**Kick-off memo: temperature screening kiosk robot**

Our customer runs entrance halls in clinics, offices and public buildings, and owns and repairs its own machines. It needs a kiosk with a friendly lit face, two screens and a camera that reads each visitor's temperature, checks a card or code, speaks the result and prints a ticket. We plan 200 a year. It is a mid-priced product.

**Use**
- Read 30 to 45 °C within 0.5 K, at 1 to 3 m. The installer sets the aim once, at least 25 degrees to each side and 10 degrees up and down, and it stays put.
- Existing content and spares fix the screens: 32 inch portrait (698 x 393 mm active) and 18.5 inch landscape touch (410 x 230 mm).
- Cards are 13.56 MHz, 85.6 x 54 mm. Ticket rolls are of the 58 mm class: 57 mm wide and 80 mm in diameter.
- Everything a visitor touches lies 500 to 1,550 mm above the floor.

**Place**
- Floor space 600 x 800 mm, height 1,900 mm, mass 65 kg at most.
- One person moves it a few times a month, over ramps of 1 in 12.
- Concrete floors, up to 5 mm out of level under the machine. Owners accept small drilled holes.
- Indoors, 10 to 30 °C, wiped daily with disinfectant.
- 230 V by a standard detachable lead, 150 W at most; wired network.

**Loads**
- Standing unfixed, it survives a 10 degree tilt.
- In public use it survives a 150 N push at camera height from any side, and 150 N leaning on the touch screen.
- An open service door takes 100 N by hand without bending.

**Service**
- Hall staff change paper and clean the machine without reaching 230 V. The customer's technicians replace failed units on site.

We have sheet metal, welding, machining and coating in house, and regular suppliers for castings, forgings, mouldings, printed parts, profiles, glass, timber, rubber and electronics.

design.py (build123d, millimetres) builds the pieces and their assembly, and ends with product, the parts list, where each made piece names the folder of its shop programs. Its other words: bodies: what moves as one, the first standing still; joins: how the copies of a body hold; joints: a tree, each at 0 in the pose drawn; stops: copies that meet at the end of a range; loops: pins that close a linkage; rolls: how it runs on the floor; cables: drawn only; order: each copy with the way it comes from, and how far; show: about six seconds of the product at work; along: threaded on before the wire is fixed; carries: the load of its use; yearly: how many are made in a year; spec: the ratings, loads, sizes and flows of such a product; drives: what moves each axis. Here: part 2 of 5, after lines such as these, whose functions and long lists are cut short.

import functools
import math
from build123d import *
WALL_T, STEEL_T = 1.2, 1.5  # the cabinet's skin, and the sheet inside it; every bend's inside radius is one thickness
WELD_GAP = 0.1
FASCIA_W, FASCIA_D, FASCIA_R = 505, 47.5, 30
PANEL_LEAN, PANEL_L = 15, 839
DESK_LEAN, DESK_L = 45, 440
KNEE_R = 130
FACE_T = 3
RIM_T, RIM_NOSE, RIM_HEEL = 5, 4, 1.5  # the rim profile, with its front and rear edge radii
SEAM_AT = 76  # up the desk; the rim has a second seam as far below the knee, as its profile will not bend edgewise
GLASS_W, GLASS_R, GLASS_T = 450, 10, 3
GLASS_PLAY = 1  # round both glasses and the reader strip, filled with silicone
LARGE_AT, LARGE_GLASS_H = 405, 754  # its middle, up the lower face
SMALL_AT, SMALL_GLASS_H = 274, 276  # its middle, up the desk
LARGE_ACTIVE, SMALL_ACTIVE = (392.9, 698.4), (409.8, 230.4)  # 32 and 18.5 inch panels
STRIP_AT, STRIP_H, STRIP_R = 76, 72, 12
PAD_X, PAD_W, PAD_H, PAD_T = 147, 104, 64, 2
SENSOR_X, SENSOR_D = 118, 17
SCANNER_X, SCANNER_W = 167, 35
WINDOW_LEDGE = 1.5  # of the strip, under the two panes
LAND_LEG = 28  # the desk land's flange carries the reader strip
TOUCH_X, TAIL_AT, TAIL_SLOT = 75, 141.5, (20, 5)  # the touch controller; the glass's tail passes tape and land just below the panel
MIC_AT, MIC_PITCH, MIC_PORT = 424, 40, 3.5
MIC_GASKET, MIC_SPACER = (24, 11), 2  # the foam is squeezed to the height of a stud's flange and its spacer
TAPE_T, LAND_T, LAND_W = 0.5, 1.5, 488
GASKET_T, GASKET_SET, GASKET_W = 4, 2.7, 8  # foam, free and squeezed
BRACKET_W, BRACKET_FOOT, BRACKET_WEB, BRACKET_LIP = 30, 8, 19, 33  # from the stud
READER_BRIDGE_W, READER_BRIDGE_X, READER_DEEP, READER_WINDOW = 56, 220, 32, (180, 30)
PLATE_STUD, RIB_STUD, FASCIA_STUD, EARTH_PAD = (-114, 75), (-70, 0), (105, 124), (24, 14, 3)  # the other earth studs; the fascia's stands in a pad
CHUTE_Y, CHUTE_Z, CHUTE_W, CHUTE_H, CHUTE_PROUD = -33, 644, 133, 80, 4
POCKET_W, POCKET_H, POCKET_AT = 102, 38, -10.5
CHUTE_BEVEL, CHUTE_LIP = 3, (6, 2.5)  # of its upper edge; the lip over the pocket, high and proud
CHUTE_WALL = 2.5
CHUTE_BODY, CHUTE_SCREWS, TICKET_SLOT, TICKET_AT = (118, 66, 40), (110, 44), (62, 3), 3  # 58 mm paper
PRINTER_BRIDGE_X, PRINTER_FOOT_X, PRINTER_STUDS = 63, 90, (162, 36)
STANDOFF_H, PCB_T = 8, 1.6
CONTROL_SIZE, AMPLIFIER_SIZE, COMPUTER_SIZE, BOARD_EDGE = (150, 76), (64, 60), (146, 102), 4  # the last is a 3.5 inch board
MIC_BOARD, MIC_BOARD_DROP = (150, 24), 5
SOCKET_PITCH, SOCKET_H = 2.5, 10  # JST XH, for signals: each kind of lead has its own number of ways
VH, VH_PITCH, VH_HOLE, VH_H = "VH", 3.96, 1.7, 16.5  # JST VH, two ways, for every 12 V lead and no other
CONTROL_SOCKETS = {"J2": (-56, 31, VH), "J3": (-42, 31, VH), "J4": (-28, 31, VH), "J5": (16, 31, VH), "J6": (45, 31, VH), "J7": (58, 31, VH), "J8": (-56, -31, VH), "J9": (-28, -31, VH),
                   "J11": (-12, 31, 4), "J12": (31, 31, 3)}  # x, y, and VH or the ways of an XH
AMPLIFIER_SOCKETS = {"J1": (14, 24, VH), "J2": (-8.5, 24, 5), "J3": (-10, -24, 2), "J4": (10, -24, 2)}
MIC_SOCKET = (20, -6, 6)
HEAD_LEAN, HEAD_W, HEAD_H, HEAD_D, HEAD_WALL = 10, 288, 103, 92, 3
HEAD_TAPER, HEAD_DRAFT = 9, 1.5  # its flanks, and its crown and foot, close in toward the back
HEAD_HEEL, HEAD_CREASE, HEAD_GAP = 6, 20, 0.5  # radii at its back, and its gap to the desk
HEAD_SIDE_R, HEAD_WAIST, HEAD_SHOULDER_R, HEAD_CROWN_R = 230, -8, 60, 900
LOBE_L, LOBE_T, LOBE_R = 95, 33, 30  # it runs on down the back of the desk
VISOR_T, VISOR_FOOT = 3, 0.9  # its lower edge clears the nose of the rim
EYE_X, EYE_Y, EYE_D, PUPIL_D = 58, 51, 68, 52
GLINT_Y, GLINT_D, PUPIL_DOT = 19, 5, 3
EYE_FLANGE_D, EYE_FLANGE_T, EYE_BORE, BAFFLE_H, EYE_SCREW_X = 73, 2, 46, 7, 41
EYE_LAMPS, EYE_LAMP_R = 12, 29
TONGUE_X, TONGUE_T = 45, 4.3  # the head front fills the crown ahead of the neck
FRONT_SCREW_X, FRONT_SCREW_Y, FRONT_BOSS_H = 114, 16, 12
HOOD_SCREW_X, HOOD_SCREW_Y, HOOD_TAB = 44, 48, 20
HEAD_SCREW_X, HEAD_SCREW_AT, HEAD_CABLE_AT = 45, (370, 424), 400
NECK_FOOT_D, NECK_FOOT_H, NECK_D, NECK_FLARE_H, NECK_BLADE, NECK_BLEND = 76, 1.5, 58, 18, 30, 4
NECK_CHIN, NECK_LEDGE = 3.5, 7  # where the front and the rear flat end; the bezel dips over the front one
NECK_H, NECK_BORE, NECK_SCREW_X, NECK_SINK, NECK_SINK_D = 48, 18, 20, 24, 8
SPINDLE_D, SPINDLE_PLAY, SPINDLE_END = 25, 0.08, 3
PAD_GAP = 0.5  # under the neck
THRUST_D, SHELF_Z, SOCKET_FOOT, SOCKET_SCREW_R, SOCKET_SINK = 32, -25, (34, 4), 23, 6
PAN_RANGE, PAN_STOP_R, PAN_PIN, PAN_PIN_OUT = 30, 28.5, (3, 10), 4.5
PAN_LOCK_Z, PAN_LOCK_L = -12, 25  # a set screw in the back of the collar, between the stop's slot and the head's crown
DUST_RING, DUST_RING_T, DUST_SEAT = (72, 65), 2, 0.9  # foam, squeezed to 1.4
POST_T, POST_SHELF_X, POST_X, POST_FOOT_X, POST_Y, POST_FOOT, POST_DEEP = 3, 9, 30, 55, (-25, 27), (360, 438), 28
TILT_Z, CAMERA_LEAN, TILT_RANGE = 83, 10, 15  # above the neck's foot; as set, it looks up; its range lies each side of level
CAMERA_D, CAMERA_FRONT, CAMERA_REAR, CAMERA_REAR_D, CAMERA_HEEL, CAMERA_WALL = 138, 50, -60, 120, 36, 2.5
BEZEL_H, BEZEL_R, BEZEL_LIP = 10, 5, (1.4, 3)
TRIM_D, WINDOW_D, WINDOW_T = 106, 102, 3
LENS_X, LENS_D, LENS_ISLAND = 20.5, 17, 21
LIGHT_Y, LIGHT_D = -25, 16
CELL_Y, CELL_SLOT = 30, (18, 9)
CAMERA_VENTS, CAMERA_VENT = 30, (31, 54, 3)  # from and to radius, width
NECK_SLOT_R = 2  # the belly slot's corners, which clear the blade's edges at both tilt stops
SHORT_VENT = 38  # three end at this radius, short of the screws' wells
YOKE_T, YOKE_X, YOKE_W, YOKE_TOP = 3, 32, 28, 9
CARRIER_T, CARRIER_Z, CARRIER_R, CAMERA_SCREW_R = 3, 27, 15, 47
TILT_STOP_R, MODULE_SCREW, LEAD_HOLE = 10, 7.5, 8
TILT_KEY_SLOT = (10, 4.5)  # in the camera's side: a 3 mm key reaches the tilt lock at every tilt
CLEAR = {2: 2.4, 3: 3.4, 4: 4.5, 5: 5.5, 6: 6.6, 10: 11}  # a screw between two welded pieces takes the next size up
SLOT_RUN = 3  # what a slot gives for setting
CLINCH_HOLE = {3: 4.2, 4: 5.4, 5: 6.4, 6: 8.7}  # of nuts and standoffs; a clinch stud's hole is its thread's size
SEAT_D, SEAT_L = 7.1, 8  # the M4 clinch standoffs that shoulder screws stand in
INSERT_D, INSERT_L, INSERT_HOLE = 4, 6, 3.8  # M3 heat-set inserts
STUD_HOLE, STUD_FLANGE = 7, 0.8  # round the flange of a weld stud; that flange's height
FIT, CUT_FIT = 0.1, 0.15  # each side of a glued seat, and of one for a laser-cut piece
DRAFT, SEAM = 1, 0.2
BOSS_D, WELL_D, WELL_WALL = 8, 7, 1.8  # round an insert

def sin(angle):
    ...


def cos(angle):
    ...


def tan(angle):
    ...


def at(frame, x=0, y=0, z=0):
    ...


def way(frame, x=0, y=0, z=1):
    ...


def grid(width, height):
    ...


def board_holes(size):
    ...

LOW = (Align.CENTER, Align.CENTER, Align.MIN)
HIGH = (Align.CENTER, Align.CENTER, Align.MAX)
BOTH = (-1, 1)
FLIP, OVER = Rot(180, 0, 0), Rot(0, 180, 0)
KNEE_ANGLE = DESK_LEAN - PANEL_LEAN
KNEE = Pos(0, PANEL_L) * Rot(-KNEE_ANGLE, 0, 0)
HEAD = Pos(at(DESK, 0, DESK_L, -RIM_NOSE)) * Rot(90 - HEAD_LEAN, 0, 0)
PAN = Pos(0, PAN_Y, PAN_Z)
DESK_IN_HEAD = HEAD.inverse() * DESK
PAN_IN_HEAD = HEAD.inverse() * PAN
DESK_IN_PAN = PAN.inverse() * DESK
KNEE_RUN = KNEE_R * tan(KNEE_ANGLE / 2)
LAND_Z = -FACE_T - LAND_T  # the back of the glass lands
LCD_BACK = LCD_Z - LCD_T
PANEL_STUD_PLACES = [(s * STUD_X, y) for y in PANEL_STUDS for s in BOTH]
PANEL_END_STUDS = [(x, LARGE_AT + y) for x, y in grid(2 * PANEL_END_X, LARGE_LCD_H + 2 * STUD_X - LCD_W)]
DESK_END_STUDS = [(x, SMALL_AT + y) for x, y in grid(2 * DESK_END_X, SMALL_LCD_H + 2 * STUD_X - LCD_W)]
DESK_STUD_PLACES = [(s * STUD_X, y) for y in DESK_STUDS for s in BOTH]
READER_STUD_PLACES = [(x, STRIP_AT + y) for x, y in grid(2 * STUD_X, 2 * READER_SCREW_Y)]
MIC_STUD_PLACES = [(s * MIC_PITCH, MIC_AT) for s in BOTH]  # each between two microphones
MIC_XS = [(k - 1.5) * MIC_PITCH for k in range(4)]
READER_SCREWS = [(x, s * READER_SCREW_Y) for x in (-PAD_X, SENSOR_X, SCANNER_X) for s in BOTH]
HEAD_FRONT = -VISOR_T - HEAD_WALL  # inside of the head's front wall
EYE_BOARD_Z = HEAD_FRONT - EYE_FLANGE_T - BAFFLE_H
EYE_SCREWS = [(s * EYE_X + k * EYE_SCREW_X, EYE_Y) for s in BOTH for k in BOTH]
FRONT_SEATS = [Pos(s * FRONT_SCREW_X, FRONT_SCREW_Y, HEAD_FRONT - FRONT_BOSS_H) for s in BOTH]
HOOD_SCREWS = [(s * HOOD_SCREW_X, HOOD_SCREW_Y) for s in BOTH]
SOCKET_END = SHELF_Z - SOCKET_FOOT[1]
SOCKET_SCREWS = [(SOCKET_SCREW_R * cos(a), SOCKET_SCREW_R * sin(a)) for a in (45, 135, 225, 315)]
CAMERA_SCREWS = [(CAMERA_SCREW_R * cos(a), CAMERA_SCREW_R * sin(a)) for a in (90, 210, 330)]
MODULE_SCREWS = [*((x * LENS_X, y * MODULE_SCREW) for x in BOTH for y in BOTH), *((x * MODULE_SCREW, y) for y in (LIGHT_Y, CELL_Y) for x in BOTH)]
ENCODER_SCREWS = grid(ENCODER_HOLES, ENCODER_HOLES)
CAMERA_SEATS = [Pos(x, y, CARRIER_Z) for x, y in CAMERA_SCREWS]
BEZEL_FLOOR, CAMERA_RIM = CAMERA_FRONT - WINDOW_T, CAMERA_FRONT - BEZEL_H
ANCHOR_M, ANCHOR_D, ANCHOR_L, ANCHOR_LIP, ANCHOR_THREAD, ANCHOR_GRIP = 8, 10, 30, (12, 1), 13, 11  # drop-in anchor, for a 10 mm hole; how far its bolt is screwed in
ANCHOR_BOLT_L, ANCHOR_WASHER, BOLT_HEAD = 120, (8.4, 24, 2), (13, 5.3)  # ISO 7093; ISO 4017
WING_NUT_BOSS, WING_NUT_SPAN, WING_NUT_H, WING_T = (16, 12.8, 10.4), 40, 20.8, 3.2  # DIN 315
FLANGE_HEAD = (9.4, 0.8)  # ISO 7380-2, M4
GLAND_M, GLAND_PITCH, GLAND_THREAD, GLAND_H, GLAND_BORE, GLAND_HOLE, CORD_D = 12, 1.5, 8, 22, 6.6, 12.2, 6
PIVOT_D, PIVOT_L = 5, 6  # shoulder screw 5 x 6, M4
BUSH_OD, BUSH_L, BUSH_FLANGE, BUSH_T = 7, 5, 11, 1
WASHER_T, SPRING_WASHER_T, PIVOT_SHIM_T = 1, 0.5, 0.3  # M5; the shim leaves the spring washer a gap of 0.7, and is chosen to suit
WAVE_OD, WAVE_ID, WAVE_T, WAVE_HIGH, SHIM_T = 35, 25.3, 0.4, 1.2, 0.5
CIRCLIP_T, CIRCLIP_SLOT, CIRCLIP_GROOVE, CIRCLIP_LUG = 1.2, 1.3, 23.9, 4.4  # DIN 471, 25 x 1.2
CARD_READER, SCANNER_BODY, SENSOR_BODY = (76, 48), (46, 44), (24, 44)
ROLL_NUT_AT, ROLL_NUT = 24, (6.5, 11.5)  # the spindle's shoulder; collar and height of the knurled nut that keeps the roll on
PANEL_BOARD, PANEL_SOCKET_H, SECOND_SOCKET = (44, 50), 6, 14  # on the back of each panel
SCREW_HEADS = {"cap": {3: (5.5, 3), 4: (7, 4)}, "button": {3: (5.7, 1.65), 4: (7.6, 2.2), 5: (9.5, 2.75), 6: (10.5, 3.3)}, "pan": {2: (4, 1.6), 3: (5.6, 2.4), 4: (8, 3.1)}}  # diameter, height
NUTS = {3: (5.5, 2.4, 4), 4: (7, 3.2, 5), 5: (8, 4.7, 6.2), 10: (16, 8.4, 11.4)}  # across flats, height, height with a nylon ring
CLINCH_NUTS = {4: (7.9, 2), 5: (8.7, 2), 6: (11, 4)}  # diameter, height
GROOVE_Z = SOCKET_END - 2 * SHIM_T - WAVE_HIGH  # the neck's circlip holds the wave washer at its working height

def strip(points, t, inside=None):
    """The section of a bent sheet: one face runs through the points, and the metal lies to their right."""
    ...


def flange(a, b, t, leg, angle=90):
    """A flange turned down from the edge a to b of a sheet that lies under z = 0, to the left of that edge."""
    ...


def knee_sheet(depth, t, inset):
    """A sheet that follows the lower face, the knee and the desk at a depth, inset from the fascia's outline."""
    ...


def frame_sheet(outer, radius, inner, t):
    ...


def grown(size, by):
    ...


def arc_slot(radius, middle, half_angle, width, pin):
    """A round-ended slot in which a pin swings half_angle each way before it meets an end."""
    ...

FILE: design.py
def make_ticket_chute():
    width, height, deep = CHUTE_BODY
    with BuildPart() as chute:
        with BuildSketch():
            RectangleRounded(CHUTE_W, CHUTE_H, 3)
        extrude(amount=CHUTE_PROUD)
        chamfer(chute.edges().group_by(Axis.Z)[-1], 1)
        split(bisect_by=Plane((0, CHUTE_H / 2 - CHUTE_BEVEL, CHUTE_PROUD), z_dir=(0, 1, 1)), keep=Keep.BOTTOM)
        with BuildSketch(Plane.YZ):
            with Locations((POCKET_AT + POCKET_H / 2, CHUTE_PROUD)):
                Polygon((0, 0), (CHUTE_LIP[0], 0), (1, CHUTE_LIP[1]), (0, CHUTE_LIP[1]), align=None)
        extrude(amount=POCKET_W / 2 + CHUTE_WALL, both=True)
        with BuildSketch():  # the spigot that finds the wall's cut-out
            RectangleRounded(width, height, 2)
            RectangleRounded(width - 4, height - 4, 1, mode=Mode.SUBTRACT)
        extrude(amount=-4)
        with BuildSketch():  # the pocket's walls, and four ribbed bosses
            with Locations((0, POCKET_AT)):
                RectangleRounded(*grown((POCKET_W, POCKET_H), CHUTE_WALL), 2 + CHUTE_WALL)
            with GridLocations(POCKET_W + 2 * CHUTE_WALL, 0, 2, 1):
                Rectangle(2, CHUTE_SCREWS[1])
            with GridLocations(*CHUTE_SCREWS, 2, 2):
                Circle(3.6)
        extrude(amount=-deep)
        with BuildSketch(Plane.XY.offset(CHUTE_PROUD)):
            with Locations((0, POCKET_AT)):
                RectangleRounded(POCKET_W, POCKET_H, 2)
        extrude(amount=CHUTE_WALL - deep - CHUTE_PROUD, mode=Mode.SUBTRACT)
        with Locations((0, TICKET_AT, -deep)):
            Box(*TICKET_SLOT, CHUTE_WALL, align=LOW, mode=Mode.SUBTRACT)
        with Locations(*[(x, y, -deep) for x, y in grid(*CHUTE_SCREWS)]):
            Cylinder(2.8 / 2, 13, align=LOW, mode=Mode.SUBTRACT)  # pilots for 3.5 tapping screws
    return chute.part


def make_printer_bracket():
    """Its feet are screwed to four studs on the wall, and the printer's screws draw the chute into its cut-out."""
    web, foot = -CHUTE_BODY[2], -WALL_T
    with BuildPart() as bracket:
        with BuildSketch(Plane.XZ):
            add(strip([(-PRINTER_FOOT_X, foot), (-PRINTER_BRIDGE_X, foot), (-PRINTER_BRIDGE_X, web), (PRINTER_BRIDGE_X, web), (PRINTER_BRIDGE_X, foot), (PRINTER_FOOT_X, foot)], STEEL_T))
        extrude(amount=CHUTE_BODY[1] / 2, both=True)
        with BuildSketch(Plane.XY.offset(web)):
            with GridLocations(*CHUTE_SCREWS, 2, 2):
                Circle(2)
            with Locations((0, TICKET_AT)):
                SlotOverall(*grown(TICKET_SLOT, 4))
        extrude(amount=-STEEL_T, mode=Mode.SUBTRACT)
        with GridLocations(*PRINTER_STUDS, 2, 2):
            Hole(STUD_HOLE / 2)
    return bracket.part


# ---------------------------------------------------------------- fascia


def face_sheet(keep):
    """The face below or above the seam, which crosses the reader strip."""
    with BuildPart() as face:
        add(knee_sheet(0, FACE_T, RIM_T + WELD_GAP))
        with BuildSketch():
            with Locations((0, LARGE_AT)):
                RectangleRounded(*grown((GLASS_W, LARGE_GLASS_H), GLASS_PLAY), GLASS_R + GLASS_PLAY)
        extrude(amount=-FACE_T, mode=Mode.SUBTRACT)
        with BuildSketch(Plane(KNEE)):
            with Locations((0, SMALL_AT)):
                RectangleRounded(*grown((GLASS_W, SMALL_GLASS_H), GLASS_PLAY), GLASS_R + GLASS_PLAY)
            with Locations((0, STRIP_AT)):
                RectangleRounded(*grown((GLASS_W, STRIP_H), GLASS_PLAY), STRIP_R + GLASS_PLAY)
            with Locations(*[(x, MIC_AT) for x in MIC_XS]):
                Circle(MIC_PORT / 2)
        extrude(amount=-FACE_T, mode=Mode.SUBTRACT)
        split(bisect_by=Plane(at(KNEE, 0, SEAM_AT + WELD_GAP * (keep == Keep.TOP)), z_dir=way(KNEE, 0, 1, 0)), keep=keep)
    return face.part


def make_face_plate():
    return face_sheet(Keep.BOTTOM)


def make_desk_plate():
    return face_sheet(Keep.TOP)


RIM_X, RIM_Z, RIM_CORNER = FASCIA_W / 2 - RIM_T / 2, -FASCIA_D / 2, FASCIA_R - RIM_T / 2  # the rim's centre line
LOWER_RIM_L, UPPER_RIM_L = PANEL_L - SEAM_AT - WELD_GAP, DESK_L - SEAM_AT - WELD_GAP


def rim(long):
    """The rim profile, bent to a U that is open toward +y."""
    with BuildPart() as bent:
        with BuildLine() as path:
            FilletPolyline((RIM_X, long, RIM_Z), (RIM_X, RIM_T / 2, RIM_Z), (-RIM_X, RIM_T / 2, RIM_Z), (-RIM_X, long, RIM_Z), radius=RIM_CORNER)
        with BuildSketch(Plane((RIM_X, long, RIM_Z), (1, 0, 0), (0, -1, 0))) as section:
            Rectangle(RIM_T, FASCIA_D)
            fillet(section.vertices().group_by(Axis.X)[-1].sort_by(Axis.Y)[-1], RIM_NOSE)
            fillet(section.vertices().group_by(Axis.X)[-1].sort_by(Axis.Y)[0], RIM_HEEL)
        sweep(path=path.wire())
    return bent.part


def make_lower_rim():
    return rim(LOWER_RIM_L)


def make_upper_rim():
    return rim(UPPER_RIM_L)


def make_knee_rim():
    """About the knee's centre; the same piece serves both sides."""
    peak, half = KNEE_R / cos(KNEE_ANGLE / 2), KNEE_ANGLE / 2
    with BuildPart() as knee:
        with BuildSketch():
            add(strip([(-SEAM_AT * cos(half), peak - SEAM_AT * sin(half)), (0, peak), (SEAM_AT * cos(half), peak - SEAM_AT * sin(half))], FASCIA_D, KNEE_R - FASCIA_D))
        extrude(amount=RIM_T)
        for radius, size in ((KNEE_R, RIM_NOSE), (KNEE_R - FASCIA_D, RIM_HEEL)):
            arc = knee.edges().group_by(Axis.Z)[-1].filter_by(GeomType.CIRCLE).sort_by_distance((0, radius, RIM_T))[0]
            fillet(arc, size)
    return knee.part


LAND_EDGE = (FASCIA_W - LAND_W) / 2  # room for the rim's weld


def make_large_land():
    """The ledge that the large glass is taped on, bedded in silicone on the back of the face; the panel is clamped to its back."""
    with BuildPart() as land:
        with BuildSketch():
            with Locations((0, LAND_EDGE)):
                RectangleRounded(LAND_W, PANEL_L - KNEE_RUN - 2 - LAND_EDGE, FASCIA_R - LAND_EDGE, align=(Align.CENTER, Align.MIN))
            with Locations((0, LARGE_AT)):
                RectangleRounded(*grown(LARGE_ACTIVE, 0.5), 1, mode=Mode.SUBTRACT)
            with Locations(*PANEL_STUD_PLACES, *PANEL_END_STUDS):
                Circle(STUD_HOLE / 2, mode=Mode.SUBTRACT)
        extrude(amount=LAND_T)
    return land.part


def reader_windows(more):
    """The openings for the presence sensor and the code scanner, grown by a margin."""
    with BuildSketch() as windows:
        with Locations((SENSOR_X, 0)):
            Circle(SENSOR_D / 2 + more)
        with Locations((SCANNER_X, 0)):
            RectangleRounded(SCANNER_W + 2 * more, SCANNER_W + 2 * more, 2 + more)
    return windows.sketch


TAIL_X = TOUCH_X + SECOND_SOCKET


def make_desk_land():
    """Bedded in silicone on the back of the desk, from the knee up."""
    edge = KNEE_RUN - 2 * LAND_T
    with BuildPart() as land:
        with BuildSketch() as outline:
            with Locations((0, edge + 2 * LAND_T)):
                Rectangle(LAND_W, DESK_L - LAND_EDGE - edge - 2 * LAND_T, align=(Align.CENTER, Align.MIN))
            fillet(outline.vertices().group_by(Axis.Y)[-1], FASCIA_R - LAND_EDGE)
            with Locations((0, SMALL_AT)):
                RectangleRounded(*grown(SMALL_ACTIVE, 0.5), 1, mode=Mode.SUBTRACT)
            with Locations((0, STRIP_AT)):
                add(reader_windows(1), mode=Mode.SUBTRACT)
            with Locations((-PAD_X, STRIP_AT)):  # no metal in front of the card antenna
                RectangleRounded(*grown(CARD_READER, 3), 4, mode=Mode.SUBTRACT)
            with Locations(*DESK_STUD_PLACES, *DESK_END_STUDS, *READER_STUD_PLACES, *MIC_STUD_PLACES):
                Circle(STUD_HOLE / 2, mode=Mode.SUBTRACT)
            with Locations(*[(x, MIC_AT) for x in MIC_XS]):
                SlotOverall(*grown(MIC_GASKET, 0.5), mode=Mode.SUBTRACT)
            with Locations((-MIC_SOCKET[0], MIC_AT - MIC_BOARD_DROP + MIC_SOCKET[1])):  # under the pins of the microphones' socket
                SlotCenterToCenter(MIC_SOCKET[2] * SOCKET_PITCH, 4, mode=Mode.SUBTRACT)
            with Locations(FASCIA_STUD):  # round the earth pad and the welds at its ends
                RectangleRounded(EARTH_PAD[0] + 10, EARTH_PAD[1] + 2, 2, mode=Mode.SUBTRACT)
            with Locations((TAIL_X, TAIL_AT)):
                SlotOverall(*TAIL_SLOT, mode=Mode.SUBTRACT)
        extrude(amount=LAND_T)
        with Locations((0, 0, LAND_T)):
            add(flange((-LAND_W / 2, edge), (LAND_W / 2, edge), LAND_T, LAND_LEG))
    return land.part


def make_earth_pad():
    """It carries a steel stud, which bears the torque of an earth terminal."""
    with BuildPart() as pad:
        with BuildSketch():
            RectangleRounded(*EARTH_PAD[:2], 2)
            Circle(4 / 2, mode=Mode.SUBTRACT)
        extrude(amount=EARTH_PAD[2])
    return pad.part


def make_large_tape():
    return frame_sheet((GLASS_W, LARGE_GLASS_H), GLASS_R, grown(LARGE_ACTIVE, 0.5), TAPE_T)


def make_small_tape():
    with BuildPart() as tape:
        add(frame_sheet((GLASS_W, SMALL_GLASS_H), GLASS_R, grown(SMALL_ACTIVE, 0.5), TAPE_T))
        with BuildSketch():
            with Locations((TAIL_X, TAIL_AT - SMALL_AT)):
                SlotOverall(*TAIL_SLOT)
        extrude(amount=TAPE_T, mode=Mode.SUBTRACT)
    return tape.part


def make_strip_tape():
    return frame_sheet((GLASS_W, STRIP_H), STRIP_R, grown((GLASS_W, STRIP_H), -GASKET_W), TAPE_T)


def silicone_joint(height, radius):
    """It fills the gap round a pane from the land up to the face, and is struck off flush."""
    with BuildPart() as joint:
        with BuildSketch():
            RectangleRounded(*grown((GLASS_W, height), GLASS_PLAY), radius + GLASS_PLAY)
            RectangleRounded(GLASS_W, height, radius, mode=Mode.SUBTRACT)
        extrude(amount=-FACE_T)
    return joint.part


def make_large_gasket():
    return frame_sheet(grown(LARGE_ACTIVE, 1.5 + GASKET_W), 2, grown(LARGE_ACTIVE, 1.5), GASKET_T)


def make_small_gasket():
    return frame_sheet(grown(SMALL_ACTIVE, 1.5 + GASKET_W), 2, grown(SMALL_ACTIVE, 1.5), GASKET_T)


def make_display_bracket():
    """A Z about its stud: the foot lies on the land, the lip on the back of the panel."""
    lip = LCD_BACK - LAND_Z
    with BuildPart() as bracket:
        with BuildSketch(Plane.XZ):
            add(strip([(-BRACKET_LIP, lip), (-BRACKET_WEB - STEEL_T, lip), (-BRACKET_WEB - STEEL_T, 0), (BRACKET_FOOT, 0)], STEEL_T))
        extrude(amount=BRACKET_W / 2, both=True)
        with BuildSketch():
            SlotCenterToCenter(SLOT_RUN, CLEAR[4])  # to centre the panel in its window
        extrude(amount=-STEEL_T, mode=Mode.SUBTRACT)
    return bracket.part


def make_reader_strip():
    with BuildPart() as plate:
        with BuildSketch():
            RectangleRounded(GLASS_W, STRIP_H, STRIP_R)
            add(reader_windows(-WINDOW_LEDGE), mode=Mode.SUBTRACT)
        extrude(amount=GLASS_T)
    return plate.part


def make_card_pad():
    with BuildPart() as pad:
        with BuildSketch():
            RectangleRounded(PAD_W, PAD_H, 4)  # takes a card of 85.6 x 54, ISO 7810 ID-1
        extrude(amount=PAD_T)
    return pad.part


def make_scanner_pad():
    with BuildPart() as pad:
        add(make_card_pad())
        with BuildSketch():
            with Locations((-PAD_X, 0)):
                add(reader_windows(0))
        extrude(amount=PAD_T, mode=Mode.SUBTRACT)
    return pad.part


def make_scanner_window():
    """Like the sensor's, it is glued in all round, flush with the pad."""
    with BuildPart() as pane:
        with BuildSketch():
            RectangleRounded(*grown((SCANNER_W, SCANNER_W), -CUT_FIT), 2)
        extrude(amount=PAD_T)
    return pane.part


def make_sensor_window():
    with BuildPart() as pane:
        Cylinder(SENSOR_D / 2 - CUT_FIT, PAD_T, align=LOW)
    return pane.part


def make_reader_bridge():
    with BuildPart() as bridge:
        with BuildSketch(Plane.XZ):
            add(strip([(-LAND_W / 2, LAND_Z), (-READER_BRIDGE_X, LAND_Z), (-READER_BRIDGE_X, -READER_DEEP), (READER_BRIDGE_X, -READER_DEEP), (READER_BRIDGE_X, LAND_Z), (LAND_W / 2, LAND_Z)], STEEL_T))
        extrude(amount=READER_BRIDGE_W / 2, both=True)
        with BuildSketch():
            with Locations(*[(x, y - STRIP_AT) for x, y in READER_STUD_PLACES]):
                SlotCenterToCenter(SLOT_RUN, CLEAR[4])
            with Locations(*READER_SCREWS):
                SlotCenterToCenter(SLOT_RUN, CLEAR[3])  # to line each module up with its window
            SlotOverall(*READER_WINDOW)
        extrude(amount=-FASCIA_D, mode=Mode.SUBTRACT)
    return bridge.part


def make_microphone_gasket():
    with BuildPart() as gasket:
        with BuildSketch():
            SlotOverall(*MIC_GASKET)
            Circle(MIC_PORT / 2, mode=Mode.SUBTRACT)
        extrude(amount=GASKET_T)
    return gasket.part


# ---------------------------------------------------------------- circuit boards


def circuit_board(size, holes):
    with BuildPart() as board:
        with BuildSketch():
            RectangleRounded(*size, 3)
            with Locations(*holes):
                Circle(3.2 / 2, mode=Mode.SUBTRACT)
        extrude(amount=PCB_T)
    return board.part


def powered_board(size, sockets):
    with BuildPart() as board:
        add(circuit_board(size, board_holes(size)))
        with Locations(*[(x + s * VH_PITCH / 2, y) for x, y, kind in sockets.values() if kind == VH for s in BOTH]):
            Hole(VH_HOLE / 2)  # for the pins of its 12 V sockets
    return board.part


def make_control_board():
    return powered_board(CONTROL_SIZE, CONTROL_SOCKETS)


def make_amplifier_board():
    return powered_board(AMPLIFIER_SIZE, AMPLIFIER_SOCKETS)


MIC_HOLES = [(x, MIC_BOARD_DROP) for x, _ in MIC_STUD_PLACES]
EYE_HOLES = [(s * EYE_SCREW_X, 0) for s in BOTH]


def make_microphone_board():
    with BuildPart() as board:
        add(circuit_board(MIC_BOARD, MIC_HOLES))
        with Locations(*[(x, MIC_BOARD_DROP) for x in MIC_XS]):
            Hole(0.5 / 2)  # sound ports of the bottom-port microphones
    return board.part


def make_eye_board():
    with BuildPart() as board:
        with BuildSketch() as outline:
            Circle(EYE_FLANGE_D / 2)
            SlotCenterToCenter(2 * EYE_SCREW_X, 10)
            fillet(outline.vertices().filter_by(lambda v: abs(math.hypot(v.X, v.Y) - EYE_FLANGE_D / 2) < 0.01), 2)
            with Locations(*EYE_HOLES):
                Circle(3.2 / 2, mode=Mode.SUBTRACT)
        extrude(amount=PCB_T)
    return board.part


# ---------------------------------------------------------------- head


def boss(d, long, hole=0):
    """From its free end at z = 0 downward, with draft; a hole has its size 3 mm down."""
    with BuildPart() as cone:
        Cone(d / 2 + long * tan(DRAFT), d / 2, long, align=HIGH)
        if hole:
            Cone(hole / 2 + (3 - long) * tan(DRAFT), hole / 2 + 3 * tan(DRAFT), long, align=HIGH, mode=Mode.SUBTRACT)
    return cone.part


def well_wall(long):
    return boss(WELL_D + 2 * WELL_WALL, long)


def well_room(long):
    return Pos(0, 0, -WELL_WALL) * boss(WELL_D, long)


def head_outline(inset, foot, z=-VISOR_T, corner=0):
    """The head's section at z: two flanks and a crown, joined by round shoulders, from the height foot up."""
    half, top = HEAD_W / 2 + (z + VISOR_T) * tan(HEAD_TAPER), HEAD_H + (z + VISOR_T) * tan(HEAD_DRAFT)
    with BuildSketch() as outline:
        with Locations((0, HEAD_WAIST)):
            Rectangle(2 * HEAD_W, 2 * HEAD_H, align=(Align.CENTER, Align.MIN))
        for s in BOTH:
            with Locations((s * (half - HEAD_SIDE_R), HEAD_WAIST)):
                Circle(HEAD_SIDE_R - inset, mode=Mode.INTERSECT)
        with Locations((0, top - HEAD_CROWN_R)):
            Circle(HEAD_CROWN_R - inset, mode=Mode.INTERSECT)
        fillet(outline.vertices().group_by(Axis.Y)[-1], HEAD_SHOULDER_R - inset)
        with Locations((0, HEAD_WAIST)):
            Rectangle(2 * (half - inset), HEAD_W, align=(Align.CENTER, Align.MAX))
        with Locations((0, foot)):
            Rectangle(2 * HEAD_W, 2 * HEAD_W, align=(Align.CENTER, Align.MAX), mode=Mode.SUBTRACT)
        if corner:
            fillet(outline.vertices().group_by(Axis.Y)[0], corner)
    return outline.sketch


def on_desk(up, depth):
    """A point of the desk's section, in the head's y and z."""
    return tuple(at(DESK_IN_HEAD, 0, up, -depth))[1:]


def head_form(inset):
    """The head's solid form, run on through the desk; with an inset, the room inside it."""
    foot_y, foot_z = on_desk(DESK_L - LOBE_L, FASCIA_D)
    backs = Plane.XY.offset(inset - HEAD_D), Plane(DESK_IN_HEAD).offset(inset - FASCIA_D - LOBE_T)
    with BuildPart() as form:
        loft([Pos(0, 0, z) * head_outline(inset, foot_y + inset + (foot_z - z) * tan(HEAD_DRAFT), z, LOBE_R - inset) for z in (LOBE_T, -HEAD_D - 10)], ruled=True)
        for back in backs:
            split(bisect_by=back)
        fillet(form.edges().filter_by(Axis.X).filter_by_position(Axis.Z, -HEAD_D - 1, inset - HEAD_D + 0.1).sort_by(Axis.Y)[0], HEAD_CREASE - inset)
        rear = form.faces().filter_by(lambda f: f.normal_at().Z < -0.5)
        fillet([e for e in rear.edges() if rear.edges().count(e) == 1], HEAD_HEEL - inset)
    return form.part


def ahead_of_shell():
    """All that lies before the head shell's rim: the visor's side, and the desk."""
    reach, lean, back = HEAD_W, DESK_LEAN - HEAD_LEAN, FASCIA_D + HEAD_GAP
    with BuildPart() as room:
        with BuildSketch(Plane.YZ):
            Polygon((reach, -VISOR_T), (HEAD_GAP / cos(lean) - VISOR_T * tan(lean), -VISOR_T), on_desk(DESK_L + HEAD_GAP, back), on_desk(DESK_L - reach, back), (reach, reach), align=None)
        extrude(amount=reach, both=True)
    return room.part


def crown_notch(gap):
    """With a gap, the notch in the crown; without, the tongue that fills it up to the pan socket."""
    long = NECK_FOOT_D / 2 + 10
    with BuildPart() as notch:
        with BuildSketch(Plane(PAN_IN_HEAD)):
            with Locations((0, gap - SEAM)):
                Trapezoid(2 * (TONGUE_X + gap + long * tan(HEAD_DRAFT)), long, 90 - HEAD_DRAFT, align=(Align.CENTER, Align.MAX))
            Circle(NECK_FOOT_D / 2 + 2 * SEAM, mode=Mode.ADD if gap else Mode.SUBTRACT)
        extrude(amount=SHELF_Z - 5)
    return notch.part


def make_head_shell():
    """A hood that slides on from behind, round the pan socket and onto the back of the desk."""
    long = HEAD_D + HEAD_FRONT - FRONT_BOSS_H
    with BuildPart() as shell:
        add(head_form(0))
        add(head_form(HEAD_WALL), mode=Mode.SUBTRACT)
        add(ahead_of_shell(), mode=Mode.SUBTRACT)
        add(crown_notch(SEAM), mode=Mode.SUBTRACT)
        with Locations(*FRONT_SEATS):
            add(well_wall(long - 1))
            add(well_room(long), mode=Mode.SUBTRACT)
            Cylinder(CLEAR[3] / 2, WELL_WALL, align=HIGH, mode=Mode.SUBTRACT)
        with Locations(*[(x, y, -HEAD_D) for x, y in HOOD_SCREWS]):
            Cylinder(CLEAR[4] / 2, HEAD_WALL, align=LOW, mode=Mode.SUBTRACT)
    return shell.part


def make_head_front():
    """It carries the visor and the eyes, and nests in the head shell's rim."""
    with BuildPart() as tongue:
        add(crown_notch(0))
        add(head_form(0), mode=Mode.INTERSECT)
        split(bisect_by=Plane.XY.offset(-VISOR_T), keep=Keep.BOTTOM)
        split(bisect_by=Plane((0, HEAD_H - TONGUE_T, HEAD_FRONT), z_dir=(0, cos(DRAFT), sin(DRAFT))))
    with BuildPart() as front:
        loft([Pos(0, 0, z) * head_outline(HEAD_WALL + SEAM, VISOR_FOOT - (z + VISOR_T) * tan(HEAD_DRAFT), z) for z in (-VISOR_T, HEAD_FRONT)], ruled=True)
        add(tongue.part)
        with Locations(*[(s * EYE_X, EYE_Y, HEAD_FRONT) for s in BOTH]):
            Cylinder(EYE_D / 2 + 0.25, HEAD_WALL, align=LOW, mode=Mode.SUBTRACT)
        with Locations(*[Pos(x, y, EYE_BOARD_Z) * FLIP for x, y in EYE_SCREWS]):
            add(boss(6, HEAD_FRONT - EYE_BOARD_Z, 2.3))  # for 2.9 tapping screws
        with Locations(*[seat * FLIP for seat in FRONT_SEATS]):
            add(boss(BOSS_D, FRONT_BOSS_H, INSERT_HOLE))
    return front.part


def make_head_visor():
    with BuildPart() as visor:
        with BuildSketch():
            add(head_outline(0, VISOR_FOOT))
            with Locations(*[(s * EYE_X, EYE_Y) for s in BOTH]):
                Circle(EYE_D / 2 + 2 * FIT, mode=Mode.SUBTRACT)
        extrude(amount=-VISOR_T)
    return visor.part


EYE_PROFILE = [(EYE_BORE / 2, -VISOR_T), (PUPIL_D / 2 + CUT_FIT, -VISOR_T), (PUPIL_D / 2 + CUT_FIT, 0), (EYE_D / 2 - 0.4, 0), (EYE_D / 2, -0.4), (EYE_D / 2, HEAD_FRONT),
               (EYE_FLANGE_D / 2, HEAD_FRONT), (EYE_FLANGE_D / 2, HEAD_FRONT - EYE_FLANGE_T), (EYE_BORE / 2, HEAD_FRONT - EYE_FLANGE_T)]


def turned(profile):
    with BuildPart() as piece:
        with BuildSketch(Plane.XZ):
            Polygon(*profile, align=None)
        revolve(axis=Axis.Z)
    return piece.part


def make_eye_ring():
    return turned(EYE_PROFILE)

def make_pupil():
    with BuildPart() as disc:
        with BuildSketch():
            Circle(PUPIL_D / 2)
            Circle(PUPIL_DOT / 2, mode=Mode.SUBTRACT)
            with Locations((0, GLINT_Y)):
                Circle(GLINT_D / 2 + FIT, mode=Mode.SUBTRACT)
        extrude(amount=-VISOR_T)
    return disc.part


def make_light_baffle():
    """Two walls lead the lamps' light into the eye ring; the inner one centres in its bore."""
    with BuildPart() as baffle:
        with BuildSketch():
            Circle(EYE_FLANGE_D / 2)
            Circle(EYE_D / 2, mode=Mode.SUBTRACT)
        extrude(amount=BAFFLE_H)
        with BuildSketch(Plane.XY.offset(BAFFLE_H)):  # spokes, over the lamps
            with PolarLocations((EYE_D + EYE_BORE) / 4, 3, start_angle=180 / EYE_LAMPS):
                Rectangle((EYE_D - EYE_BORE) / 2 + 2, 1.6)
        extrude(amount=-3)
        Cylinder(EYE_BORE / 2 - 0.25, BAFFLE_H + 3, align=LOW)
        chamfer(baffle.edges().group_by(Axis.Z)[-1], 0.4)
        Hole(EYE_BORE / 2 - 1.5)
    return baffle.part


def camera_post(hand):
    """A steel Z from the desk's back plate up to the pan socket, with a tab for the head shell."""
    head, back = PAN.inverse() * HEAD, HEAD_WALL - HEAD_D
    low, high = HOOD_SCREW_Y - HOOD_TAB / 2, HOOD_SCREW_Y + HOOD_TAB / 2
    (toe, heel), relief = POST_FOOT, 2 * POST_T + 1  # the web keeps clear of its bends

    def foot(up, depth):
        return tuple(at(DESK_IN_PAN, 0, up, -FASCIA_D - depth))[1:]

    def tab(y):
        return tuple(at(head, 0, y, back + relief))[1:]

    with BuildPart() as post:
        with BuildSketch(Plane.XZ):
            add(strip([(POST_SHELF_X, SHELF_Z), (POST_X + POST_T, SHELF_Z), (POST_X + POST_T, -250)], POST_T))
        extrude(amount=100, both=True)
        with BuildSketch(Plane.YZ):
            Polygon((POST_Y[0], SHELF_Z), (POST_Y[0], SHELF_Z - 40), foot(heel, relief), foot(toe, relief), foot(toe, relief + 4), foot(toe + 12, POST_DEEP), foot(heel + 40, POST_DEEP),
                    tab(low), tab(high), (POST_Y[1], SHELF_Z - 12), (POST_Y[1], SHELF_Z), align=None)
        extrude(amount=POST_FOOT_X, both=True, mode=Mode.INTERSECT)
        with BuildSketch(Plane(DESK_IN_PAN * Pos(0, heel) * Rot(90, 0, 0))):
            add(strip([(POST_X, -FASCIA_D - relief - 2), (POST_X, -FASCIA_D), (POST_FOOT_X, -FASCIA_D)], POST_T))
        extrude(amount=heel - toe)
        with BuildSketch(Plane(head * Pos(0, high) * Rot(90, 0, 0))):
            add(strip([(POST_FOOT_X, back), (POST_X, back), (POST_X, back + relief + 2)], POST_T))
        extrude(amount=HOOD_TAB)
        with Locations(*[DESK_IN_PAN * Pos(HEAD_SCREW_X, y, -FASCIA_D) for y in HEAD_SCREW_AT]):
            Cylinder(CLEAR[4] / 2, POST_T, align=HIGH, mode=Mode.SUBTRACT)
        with Locations(head * Pos(HOOD_SCREW_X, HOOD_SCREW_Y, back)):
            Cylinder(CLINCH_HOLE[4] / 2, POST_T, align=LOW, mode=Mode.SUBTRACT)
        with BuildSketch(Plane.XY.offset(SHELF_Z)):
            Circle(SOCKET_FOOT[0] / 2 + 0.15)
            with Locations(*SOCKET_SCREWS):
                Circle(CLEAR[4] / 2)
        extrude(amount=-POST_T, mode=Mode.SUBTRACT)
        if hand < 0:
            mirror(about=Plane.YZ, mode=Mode.REPLACE)
    return post.part


def make_left_post():
    return camera_post(-1)


def make_right_post():
    return camera_post(1)


EDGE = 0.5  # lead-in chamfers of turned pieces
DUST_Z = -PAD_GAP - DUST_SEAT
SOCKET_PROFILE = [(SPINDLE_D / 2, -EDGE), (SPINDLE_D / 2 + EDGE, 0), (THRUST_D / 2, 0), (THRUST_D / 2, -PAD_GAP), (DUST_RING[1] / 2 - 0.3, -PAD_GAP), (DUST_RING[1] / 2 - 0.3, DUST_Z),
                  (NECK_FOOT_D / 2 - EDGE, DUST_Z), (NECK_FOOT_D / 2, DUST_Z - EDGE), (NECK_FOOT_D / 2, SHELF_Z), (SOCKET_FOOT[0] / 2, SHELF_Z), (SOCKET_FOOT[0] / 2, SOCKET_END + EDGE),
                  (SOCKET_FOOT[0] / 2 - EDGE, SOCKET_END), (SPINDLE_D / 2, SOCKET_END)]
STOP_SLOT_W, STOP_SLOT_Z = PAN_PIN[0] + 0.8, -PAN_PIN_OUT - 1


def make_pan_socket():
    """The collar that the neck turns on."""
    with BuildPart() as socket:
        add(turned(SOCKET_PROFILE))
        with Locations(*SOCKET_SCREWS):
            CounterBoreHole(CLEAR[4] / 2, NECK_SINK_D / 2, SOCKET_SINK)
        with BuildSketch():  # its ends stop the pan
            add(arc_slot(PAN_STOP_R, 90, PAN_RANGE, STOP_SLOT_W, PAN_PIN[0]))
        extrude(amount=STOP_SLOT_Z, mode=Mode.SUBTRACT)
        with Locations(Pos(0, 0, PAN_LOCK_Z) * Rot(-90, 0, 0)):
            Cylinder(5 / 2, NECK_FOOT_D, align=LOW, mode=Mode.SUBTRACT)  # tapped M5, for the pan lock
    return socket.part


def make_dust_ring():
    with BuildPart() as ring:
        Cylinder(DUST_RING[0] / 2, DUST_RING_T, align=LOW)
        Hole(DUST_RING[1] / 2)
    return ring.part


# ---------------------------------------------------------------- neck and camera


def make_neck():
    spindle, end = (SPINDLE_D - SPINDLE_PLAY) / 2, GROOVE_Z - CIRCLIP_SLOT - SPINDLE_END
    with BuildPart() as neck:
        with BuildSketch(Plane.XZ):
            Polygon((NECK_D / 2, NECK_FLARE_H), (NECK_D / 2, NECK_H), (NECK_BORE / 2 + EDGE, NECK_H), (NECK_BORE / 2, NECK_H - EDGE), (NECK_BORE / 2, end + EDGE), (NECK_BORE / 2 + EDGE, end),
                    (spindle - EDGE, end), (spindle, end + EDGE), (spindle, GROOVE_Z - CIRCLIP_SLOT), (CIRCLIP_GROOVE / 2, GROOVE_Z - CIRCLIP_SLOT), (CIRCLIP_GROOVE / 2, GROOVE_Z),
                    (spindle, GROOVE_Z), (spindle, 0), (NECK_FOOT_D / 2, 0), (NECK_FOOT_D / 2, NECK_FOOT_H), align=None)
        revolve(axis=Axis.Z)
        with BuildSketch(Plane.YZ):  # two flats leave the blade that enters the camera
            with Locations(*[(s * (NECK_BLADE + NECK_FOOT_D) / 2, z) for s, z in zip(BOTH, (NECK_CHIN, NECK_LEDGE))]):
                RectangleRounded(NECK_FOOT_D, 2 * NECK_H, NECK_BLEND, align=(Align.CENTER, Align.MIN))
        extrude(amount=NECK_FOOT_D, both=True, mode=Mode.SUBTRACT)
        with GridLocations(2 * NECK_SCREW_X, 0, 2, 1):
            Cylinder(CLEAR[4] / 2, NECK_H, align=LOW, mode=Mode.SUBTRACT)
            Cylinder(NECK_SINK_D / 2, NECK_SINK, align=LOW, mode=Mode.SUBTRACT)
        with Locations((0, PAN_STOP_R)):
            Cylinder(PAN_PIN[0] / 2, NECK_LEDGE, align=LOW, mode=Mode.SUBTRACT)  # for the stop pin
    return neck.part


def make_yoke():
    """About the tilt axis."""
    base = NECK_H - TILT_Z
    with BuildPart() as yoke:
        with BuildSketch(Plane.XZ):
            add(strip([(YOKE_X, YOKE_TOP), (YOKE_X, base), (-YOKE_X, base), (-YOKE_X, YOKE_TOP)], YOKE_T))
        extrude(amount=YOKE_W / 2, both=True)
        with BuildSketch(Plane.YZ):
            with Locations((0, YOKE_TOP)):
                RectangleRounded(YOKE_W, TILT_Z, 4, align=(Align.CENTER, Align.MAX))
            Circle(SEAT_D / 2, mode=Mode.SUBTRACT)
        extrude(amount=YOKE_X, both=True, mode=Mode.INTERSECT)
        with Locations(Pos(YOKE_X, TILT_STOP_R) * Rot(0, 90, 0)):
            Cylinder(4 / 2, YOKE_T, align=HIGH, mode=Mode.SUBTRACT)  # tapped M4, for the tilt lock
        with Locations((0, 0, base)):
            Cylinder(NECK_BORE / 2, YOKE_T, align=LOW, mode=Mode.SUBTRACT)
            with GridLocations(2 * NECK_SCREW_X, 0, 2, 1):
                Cylinder(CLINCH_HOLE[4] / 2, YOKE_T, align=LOW, mode=Mode.SUBTRACT)
    return yoke.part


def make_sensor_carrier():
    ear, web = YOKE_X + WASHER_T + CARRIER_T, CARRIER_Z + CARRIER_T
    flat = ear - 2 * CARRIER_T - 1
    with BuildPart() as carrier:
        with BuildSketch(Plane.XZ):
            add(strip([(-ear, -CARRIER_R), (-ear, web), (ear, web), (ear, -CARRIER_R)], CARRIER_T))
        extrude(amount=CARRIER_R, both=True)
        with BuildSketch(Plane.YZ):
            Circle(CARRIER_R)
            Rectangle(2 * CARRIER_R, web, align=(Align.CENTER, Align.MIN))
            Circle(PIVOT_D / 2 + 0.05, mode=Mode.SUBTRACT)
        extrude(amount=ear, both=True, mode=Mode.INTERSECT)
        with BuildSketch(Plane.YZ):  # the tilt lock clamps its edges, and its ends stop the tilt on that screw
            add(arc_slot(TILT_STOP_R, -90, TILT_RANGE, CLEAR[4], 4))
        extrude(amount=ear, mode=Mode.SUBTRACT)
        with BuildSketch(Plane.XY.offset(CARRIER_Z)):  # the web, with an arm to each screw
            (_, top), _, (x, low) = CAMERA_SCREWS
            Polygon((-flat, low), (flat, low), (flat, CARRIER_R + 3), (5.5, top), (-5.5, top), (-flat, CARRIER_R + 3), align=None)
            with Locations((0, top)):
                Circle(5.5)
            with Locations((0, low)):
                SlotCenterToCenter(2 * x, 11)
            with Locations((0, LIGHT_Y)):
                RectangleRounded(28, 20, 4)
        extrude(amount=CARRIER_T)
        with BuildSketch(Plane.XY.offset(CARRIER_Z)):
            with Locations(*CAMERA_SCREWS):
                Circle(CLEAR[3] / 2)
            with Locations(*MODULE_SCREWS, *ENCODER_SCREWS):
                Circle(2.5 / 2)
            with Locations((-LENS_X, 0), (LENS_X, 0), (0, LIGHT_Y), (0, CELL_Y)):
                Circle(LEAD_HOLE / 2)  # for the modules' leads
        extrude(amount=CARRIER_T, mode=Mode.SUBTRACT)
    return carrier.part


def camera_bowl(wall):
    with BuildPart() as bowl:
        with BuildSketch(Plane.XZ) as section:
            Polygon((0, CAMERA_REAR + wall), (CAMERA_REAR_D / 2 - wall, CAMERA_REAR + wall), (CAMERA_D / 2 - wall, CAMERA_RIM), (0, CAMERA_RIM), align=None)
            fillet(section.vertices().group_by(Axis.Y)[0].sort_by(Axis.X)[-1], CAMERA_HEEL - wall)
        revolve(axis=Axis.Z)
    return bowl.part


def neck_slot():
    """What the neck's blade sweeps in the camera's belly, with 1 mm to spare."""
    half = NECK_BLADE / 2 + 1
    ends = [Rot(s * TILT_RANGE - 90, 0, 0) for s in BOTH]
    corners = [tuple(at(end, 0, s * half, -far))[1:] for end, s, far in ((ends[0], -1, 45), (ends[0], -1, 95), (ends[1], 1, 95), (ends[1], 1, 45))]
    with BuildPart() as slot:
        with BuildSketch(Plane.YZ):
            Polygon(*corners, align=None)
        extrude(amount=NECK_D / 2 + 1, both=True)
        fillet(slot.edges().filter_by(lambda e: abs(e.length - 50) < 1e-3), NECK_SLOT_R)
    return slot.part


WELL_L = CARRIER_Z - CAMERA_REAR


def make_camera_shell():
    inner, outer, wide = CAMERA_VENT
    with BuildPart() as wells:  # the carrier lies on these
        with Locations(*CAMERA_SEATS):
            add(well_wall(WELL_L))
        add(camera_bowl(CAMERA_WALL / 2), mode=Mode.INTERSECT)
    with BuildPart() as shell:
        add(camera_bowl(0))
        add(camera_bowl(CAMERA_WALL), mode=Mode.SUBTRACT)
        with BuildSketch(Plane.XY.offset(CAMERA_REAR)):  # the ring of vents
            for k in range(CAMERA_VENTS):
                end = outer if k % (CAMERA_VENTS // len(CAMERA_SEATS)) else SHORT_VENT
                with PolarLocations((inner + end) / 2, 1, start_angle=90 + 360 * k / CAMERA_VENTS):
                    SlotOverall(end - inner, wide)
        extrude(amount=CAMERA_HEEL * 2 / 3, taper=-1, mode=Mode.SUBTRACT)
        add(neck_slot(), mode=Mode.SUBTRACT)
        with BuildSketch(Plane.YZ):  # for the tilt lock's key; milled after moulding
            with Locations((0, -TILT_STOP_R)):
                SlotOverall(*TILT_KEY_SLOT)
        extrude(amount=CAMERA_D / 2, mode=Mode.SUBTRACT)
        add(wells.part)
        with Locations(*CAMERA_SEATS):
            add(well_room(WELL_L), mode=Mode.SUBTRACT)
            Cylinder(CLEAR[3] / 2, WELL_WALL, align=HIGH, mode=Mode.SUBTRACT)
    return shell.part


def lens_island(play):
    with BuildSketch() as island:
        SlotCenterToCenter(2 * LENS_X, LENS_ISLAND + 2 * play)
    return island.sketch


BEZEL_UNDER = BEZEL_FLOOR - CAMERA_WALL
ISLAND_CORE = (2 * LENS_X - LENS_ISLAND, LENS_ISLAND - 2 * CAMERA_WALL)


def make_camera_bezel():
    lip_t, lip_h = BEZEL_LIP
    lip, step, roof = CAMERA_D / 2 - CAMERA_WALL - 2 * SEAM, TRIM_D / 2 + FIT, CAMERA_FRONT - CAMERA_WALL
    long = BEZEL_UNDER - CARRIER_Z - CARRIER_T
    with BuildPart() as bezel:
        with BuildSketch(Plane.XZ) as section:
            Polygon((0, BEZEL_UNDER), (step + CAMERA_WALL, BEZEL_UNDER), (step + CAMERA_WALL + 0.2, roof), (lip - lip_t - 0.2, roof), (lip - lip_t, CAMERA_RIM - lip_h), (lip - 0.2, CAMERA_RIM - lip_h),
                    (lip, CAMERA_RIM), (CAMERA_D / 2, CAMERA_RIM), (CAMERA_D / 2 - 0.2, CAMERA_FRONT), (step + 0.1, CAMERA_FRONT), (step, BEZEL_FLOOR), (0, BEZEL_FLOOR), align=None)
            fillet(section.vertices().group_by(Axis.Y)[-1].sort_by(Axis.X)[-1], BEZEL_R)
            fillet(section.vertices().sort_by_distance((lip - lip_t, roof))[0], BEZEL_R - CAMERA_WALL)
        revolve(axis=Axis.Z)
        with BuildSketch(Plane.XY.offset(BEZEL_FLOOR)):
            add(lens_island(0))
        extrude(amount=WINDOW_T - 0.5, taper=2)
        with BuildSketch(Plane.XY.offset(BEZEL_UNDER)):  # the island is cored out between the lenses
            RectangleRounded(*ISLAND_CORE, 2)
        extrude(amount=CAMERA_WALL, taper=2, mode=Mode.SUBTRACT)
        with Locations(*[seat * Pos(0, 0, CARRIER_T) * FLIP for seat in CAMERA_SEATS]):
            add(boss(BOSS_D, long, INSERT_HOLE))
        with Locations(*[(s * LENS_X, 0, BEZEL_FLOOR) for s in BOTH]):  # seats of the two windows
            Cone(LENS_D / 2 + FIT, LENS_D / 2 + 2 * FIT, WINDOW_T, align=LOW, mode=Mode.SUBTRACT)
            Cone(LENS_D / 2 - 1.2, LENS_D / 2 - 1.1, CAMERA_WALL, align=HIGH, mode=Mode.SUBTRACT)
        with Locations((0, LIGHT_Y)):
            Hole(LIGHT_D / 2)
        with BuildSketch(Plane.XY.offset(BEZEL_FLOOR)):
            with Locations((0, CELL_Y)):
                SlotOverall(*grown(CELL_SLOT, -1))
        extrude(amount=-CAMERA_WALL, mode=Mode.SUBTRACT)
    return bezel.part


def make_camera_window():
    with BuildPart() as window:
        with BuildSketch():
            Circle(WINDOW_D / 2 - CUT_FIT)
            add(lens_island(0.3), mode=Mode.SUBTRACT)
            with Locations((0, LIGHT_Y)):
                Circle(LIGHT_D / 2, mode=Mode.SUBTRACT)
            with Locations((0, CELL_Y)):
                SlotOverall(*CELL_SLOT, mode=Mode.SUBTRACT)
        extrude(amount=WINDOW_T)
    return window.part


TRIM_PROFILE = [(WINDOW_D / 2, 0), (WINDOW_D / 2, WINDOW_T), (TRIM_D / 2 - 0.3, WINDOW_T), (TRIM_D / 2, WINDOW_T - 0.3), (TRIM_D / 2, 0)]


def make_trim_ring():
    return turned(TRIM_PROFILE)


# ---------------------------------------------------------------- standard fasteners


def hex_socket(across, top, deep):
    with BuildPart() as socket:
        with BuildSketch(Plane.XY.offset(top)):
            RegularPolygon(across / 2, 6, major_radius=False)
        extrude(amount=-deep)
    return socket.part


def cross_recess(d, top):
    with BuildPart() as recess:
        with Locations((0, 0, top)):
            Box(d, d / 4, 0.4 * d, align=HIGH)
            Box(d / 4, d, 0.4 * d, align=HIGH)
    return recess.part


@functools.cache
def screw(kind, d, length):
    """ISO 4762 cap, ISO 7380 button, ISO 7045 pan head, or a tapping screw."""
    head, high = (1.9 * d, 0.83 * d) if kind == "tapping" else SCREW_HEADS[kind][d]
    side, top = {"cap": (0.9, 0.9), "button": (0.15, 0.5)}.get(kind, (0.45, 0.62))
    tip, point = (0.1 * d, 0.8 * d) if kind == "tapping" else (0.38 * d, 0.12 * d)
    with BuildPart() as made:
        with BuildSketch(Plane.XZ):
            with BuildLine():
                Polyline((top * head / 2, high), (0, high), (0, -length), (tip, -length), (d / 2, point - length), (d / 2, 0), (head / 2, 0), (head / 2, side * high))
                SagittaArc((top * head / 2, high), (head / 2, side * high), 0.1 * (1 - side) * high)
            make_face()
        revolve(axis=Axis.Z)
        add(hex_socket(0.8 * d if kind == "cap" else 0.62 * d, high, high / 2) if kind in ("cap", "button") else cross_recess(d, high), mode=Mode.SUBTRACT)
    return made.part


def make_pan_lock_screw():
    """ISO 4026 M5, from its flat point."""
    with BuildPart() as made:
        add(turned([(0, 0), (1.75, 0), (2.5, 0.75), (2.5, PAN_LOCK_L), (0, PAN_LOCK_L)]))
        add(hex_socket(2.5, PAN_LOCK_L, 3), mode=Mode.SUBTRACT)
    return made.part


def make_inlet_screw():
    with BuildPart() as made:  # ISO 10642 M3 x 10
        add(turned([(0, 0), (3.36, 0), (1.5, -1.86), (1.5, -9.7), (1.2, -10), (0, -10)]))
        add(hex_socket(2, 0, 1.1), mode=Mode.SUBTRACT)
    return made.part


@functools.cache
def hexagon(d, across, high, collar=0):
    with BuildPart() as made:
        with BuildSketch():
            RegularPolygon(across / 2, 6, major_radius=False)
        extrude(amount=high)
        if collar:
            Cylinder(0.47 * across, collar, align=LOW)
        Hole(d / 2)
    return made.part


def nut(d, locking=False):
    return hexagon(d, *NUTS[d][:2 + locking])


@functools.cache
def make_flange_nut():
    with BuildPart() as made:  # M4, serrated
        add(hexagon(4, NUTS[4][0], 4.6))
        add(ring(4, 10, 0.8))
    return made.part


@functools.cache
def make_flange_screw():
    with BuildPart() as made:  # M4 x 8, serrated under its flange
        add(screw("button", 4, 8))
        add(ring(4, *FLANGE_HEAD))
    return made.part


@functools.cache
def make_anchor_bolt():
    across, high = BOLT_HEAD
    r = ANCHOR_M / 2
    with BuildPart() as bolt:
        with BuildSketch():
            RegularPolygon(across / 2, 6, major_radius=False)
        extrude(amount=high)
        add(turned([(0, 0), (r, 0), (r, 0.5 - ANCHOR_BOLT_L), (r - 0.5, -ANCHOR_BOLT_L), (0, -ANCHOR_BOLT_L)]))
    return bolt.part


@functools.cache
def make_wing_nut():
    foot, top, high = WING_NUT_BOSS
    with BuildPart() as made:
        Cone(foot / 2, top / 2, high, align=LOW)
        for s in BOTH:
            with BuildSketch(Plane.XZ):
                with Locations((s * top / 2, high / 2 + 1)):
                    Circle(high / 2 - 1)
                with Locations((s * (WING_NUT_SPAN - high) / 2, WING_NUT_H - high / 2)):
                    Circle(high / 2)
                make_hull()
            extrude(amount=WING_T / 2, both=True)
        Hole(ANCHOR_M / 2)
    return made.part


@functools.cache
def make_floor_anchor():
    """From its lip; when it is set, a plug spreads its slit end in the concrete."""
    (lip, lip_t), r = ANCHOR_LIP, ANCHOR_D / 2
    with BuildPart() as anchor:
        add(turned([(ANCHOR_M / 2, 0), (lip / 2, 0), (lip / 2, -lip_t), (r, -lip_t), (r, 0.5 - ANCHOR_L), (r - 0.5, -ANCHOR_L), (r / 2, -ANCHOR_L), (r / 2, 6 - ANCHOR_L), (0, 6 - ANCHOR_L),
                    (0, -ANCHOR_THREAD - 2), (ANCHOR_M / 2, -ANCHOR_THREAD - 2)]))
        with Locations(*[Pos(0, 0, -ANCHOR_L) * Rot(0, 0, turn) for turn in (0, 90)]):
            Box(ANCHOR_D, 0.8, 6, align=LOW, mode=Mode.SUBTRACT)
    return anchor.part


def make_roll_nut():
    collar, high = ROLL_NUT
    return turned([(2.5, 0), (5, 0), (5, collar), (10, collar), (10, high), (2.5, high)])  # DIN 466 M5


@functools.cache
def make_gland():
    """From the face that bears on the wall, with its cap drawn down on the cord."""
    with BuildPart() as gland:
        add(turned([(GLAND_BORE / 2, -GLAND_THREAD), (GLAND_M / 2, -GLAND_THREAD), (GLAND_M / 2, 5.5), (8.4, 5.5), (8.4, 16), (8, 17), (GLAND_M / 2, GLAND_H), (GLAND_BORE / 2, GLAND_H)]))
        add(hexagon(GLAND_M, 15, 3.5))
    return gland.part


@functools.cache
def ring(bore, outside, high, low=0):
    """A washer, shim, insert or round standoff."""
    return turned([(bore / 2, low), (outside / 2, low), (outside / 2, high), (bore / 2, high)])


def insert():
    return ring(3, INSERT_D, 0, -INSERT_L)


@functools.cache
def clinch_nut(d):
    outside, high = CLINCH_NUTS[d]
    return turned([(d / 2, -0.9), (CLINCH_HOLE[d] / 2, -0.9), (CLINCH_HOLE[d] / 2, 0), (outside / 2, 0), (outside / 2, high), (d / 2, high)])


@functools.cache
def clinch_stud(d, length):
    """From its flush head."""
    return turned([(0, 0), (d / 2, 0), (d / 2, length - 0.12 * d), (0.38 * d, length), (0, length)])


@functools.cache
def weld_stud(d, length):
    """ISO 13918 PT, as welded."""
    return turned([(0, 0), (d / 2 + 0.75, 0), (d / 2 + 0.75, STUD_FLANGE), (d / 2 - 0.2, STUD_FLANGE), (d / 2 - 0.2, 2), (d / 2, 2), (d / 2, length - 0.4), (d / 2 - 0.4, length), (0, length)])


@functools.cache
def pillar(d, across, long, deep):
    with BuildPart() as made:
        with BuildSketch():
            RegularPolygon(across / 2, 6, major_radius=False)
        extrude(amount=long)
        with Locations((0, 0, 0), (0, 0, long - deep)):
            Cylinder(d / 2, deep, align=LOW, mode=Mode.SUBTRACT)
    return made.part


@functools.cache
def shoulder_screw(long):
    with BuildPart() as made:
        add(turned([(0, -8), (1.6, -8), (2, -7.6), (2, -2), (1.5, -2), (1.5, 0), (PIVOT_D / 2, 0), (PIVOT_D / 2, long), (4.5, long), (4.5, long + 3.6), (4.1, long + 4), (0, long + 4)]))
        add(hex_socket(2.5, long + 4, 2), mode=Mode.SUBTRACT)
    return made.part


def make_pivot_seat():
    """Its flush, hardened head takes the screw's shoulder, and its thread centres it."""
    return ring(4, SEAT_D, SEAT_L)


def make_door_bush():
    """It is sold 0.06 over size, to be pressed into an H7 hole."""
    end, bore, seat = BUSH_T - BUSH_L, PIVOT_D / 2 + 0.03, BUSH_OD / 2 + 0.03
    return turned([(bore, end), (seat - 0.3, end), (seat, end + 0.5), (seat, 0), (BUSH_FLANGE / 2, 0), (BUSH_FLANGE / 2, BUSH_T), (bore, BUSH_T)])


def snap_bushing(hole, sheet):
    """Nylon, with its head on z = 0 and four barbed fingers through the sheet."""
    r, barb = hole / 2 - 0.05, -sheet - 0.1
    with BuildPart() as bushing:
        add(turned([(r - 0.7, barb - 2), (r - 0.3, barb - 2), (r + 0.4, barb), (r, barb), (r, 0), (r + 1.5, 0), (r + 1.5, 1), (r - 0.2, 1), (r - 0.7, 0.5)]))
        with PolarLocations(r, 4, start_angle=45):
            Box(3, hole / 6, sheet + 3, align=HIGH, mode=Mode.SUBTRACT)
    return bushing.part


def make_spring_pin():
    """ISO 8752, as it lies in its hole, with its slot in the line of the load."""
    d, long = PAN_PIN
    with BuildPart() as pin:
        Cylinder(d / 2, long, align=LOW)
        chamfer(pin.edges().filter_by(GeomType.CIRCLE), 0.6, 0.3)
        Hole(d / 2 - 0.6)
        Box(d, 0.36, long, align=(Align.MIN, Align.CENTER, Align.MIN), mode=Mode.SUBTRACT)
    return pin.part


def make_wave_washer():
    def crest(radius):
        wave = (WAVE_HIGH - WAVE_T) / 2
        return Edge.make_spline([(radius * cos(a), radius * sin(a), wave + wave * cos(3 * a)) for a in range(0, 360, 10)], periodic=True)

    with BuildPart() as washer:
        extrude(Face.make_surface_from_curves(crest(WAVE_ID / 2), crest(WAVE_OD / 2)), amount=WAVE_T, dir=(0, 0, 1))
    return washer.part
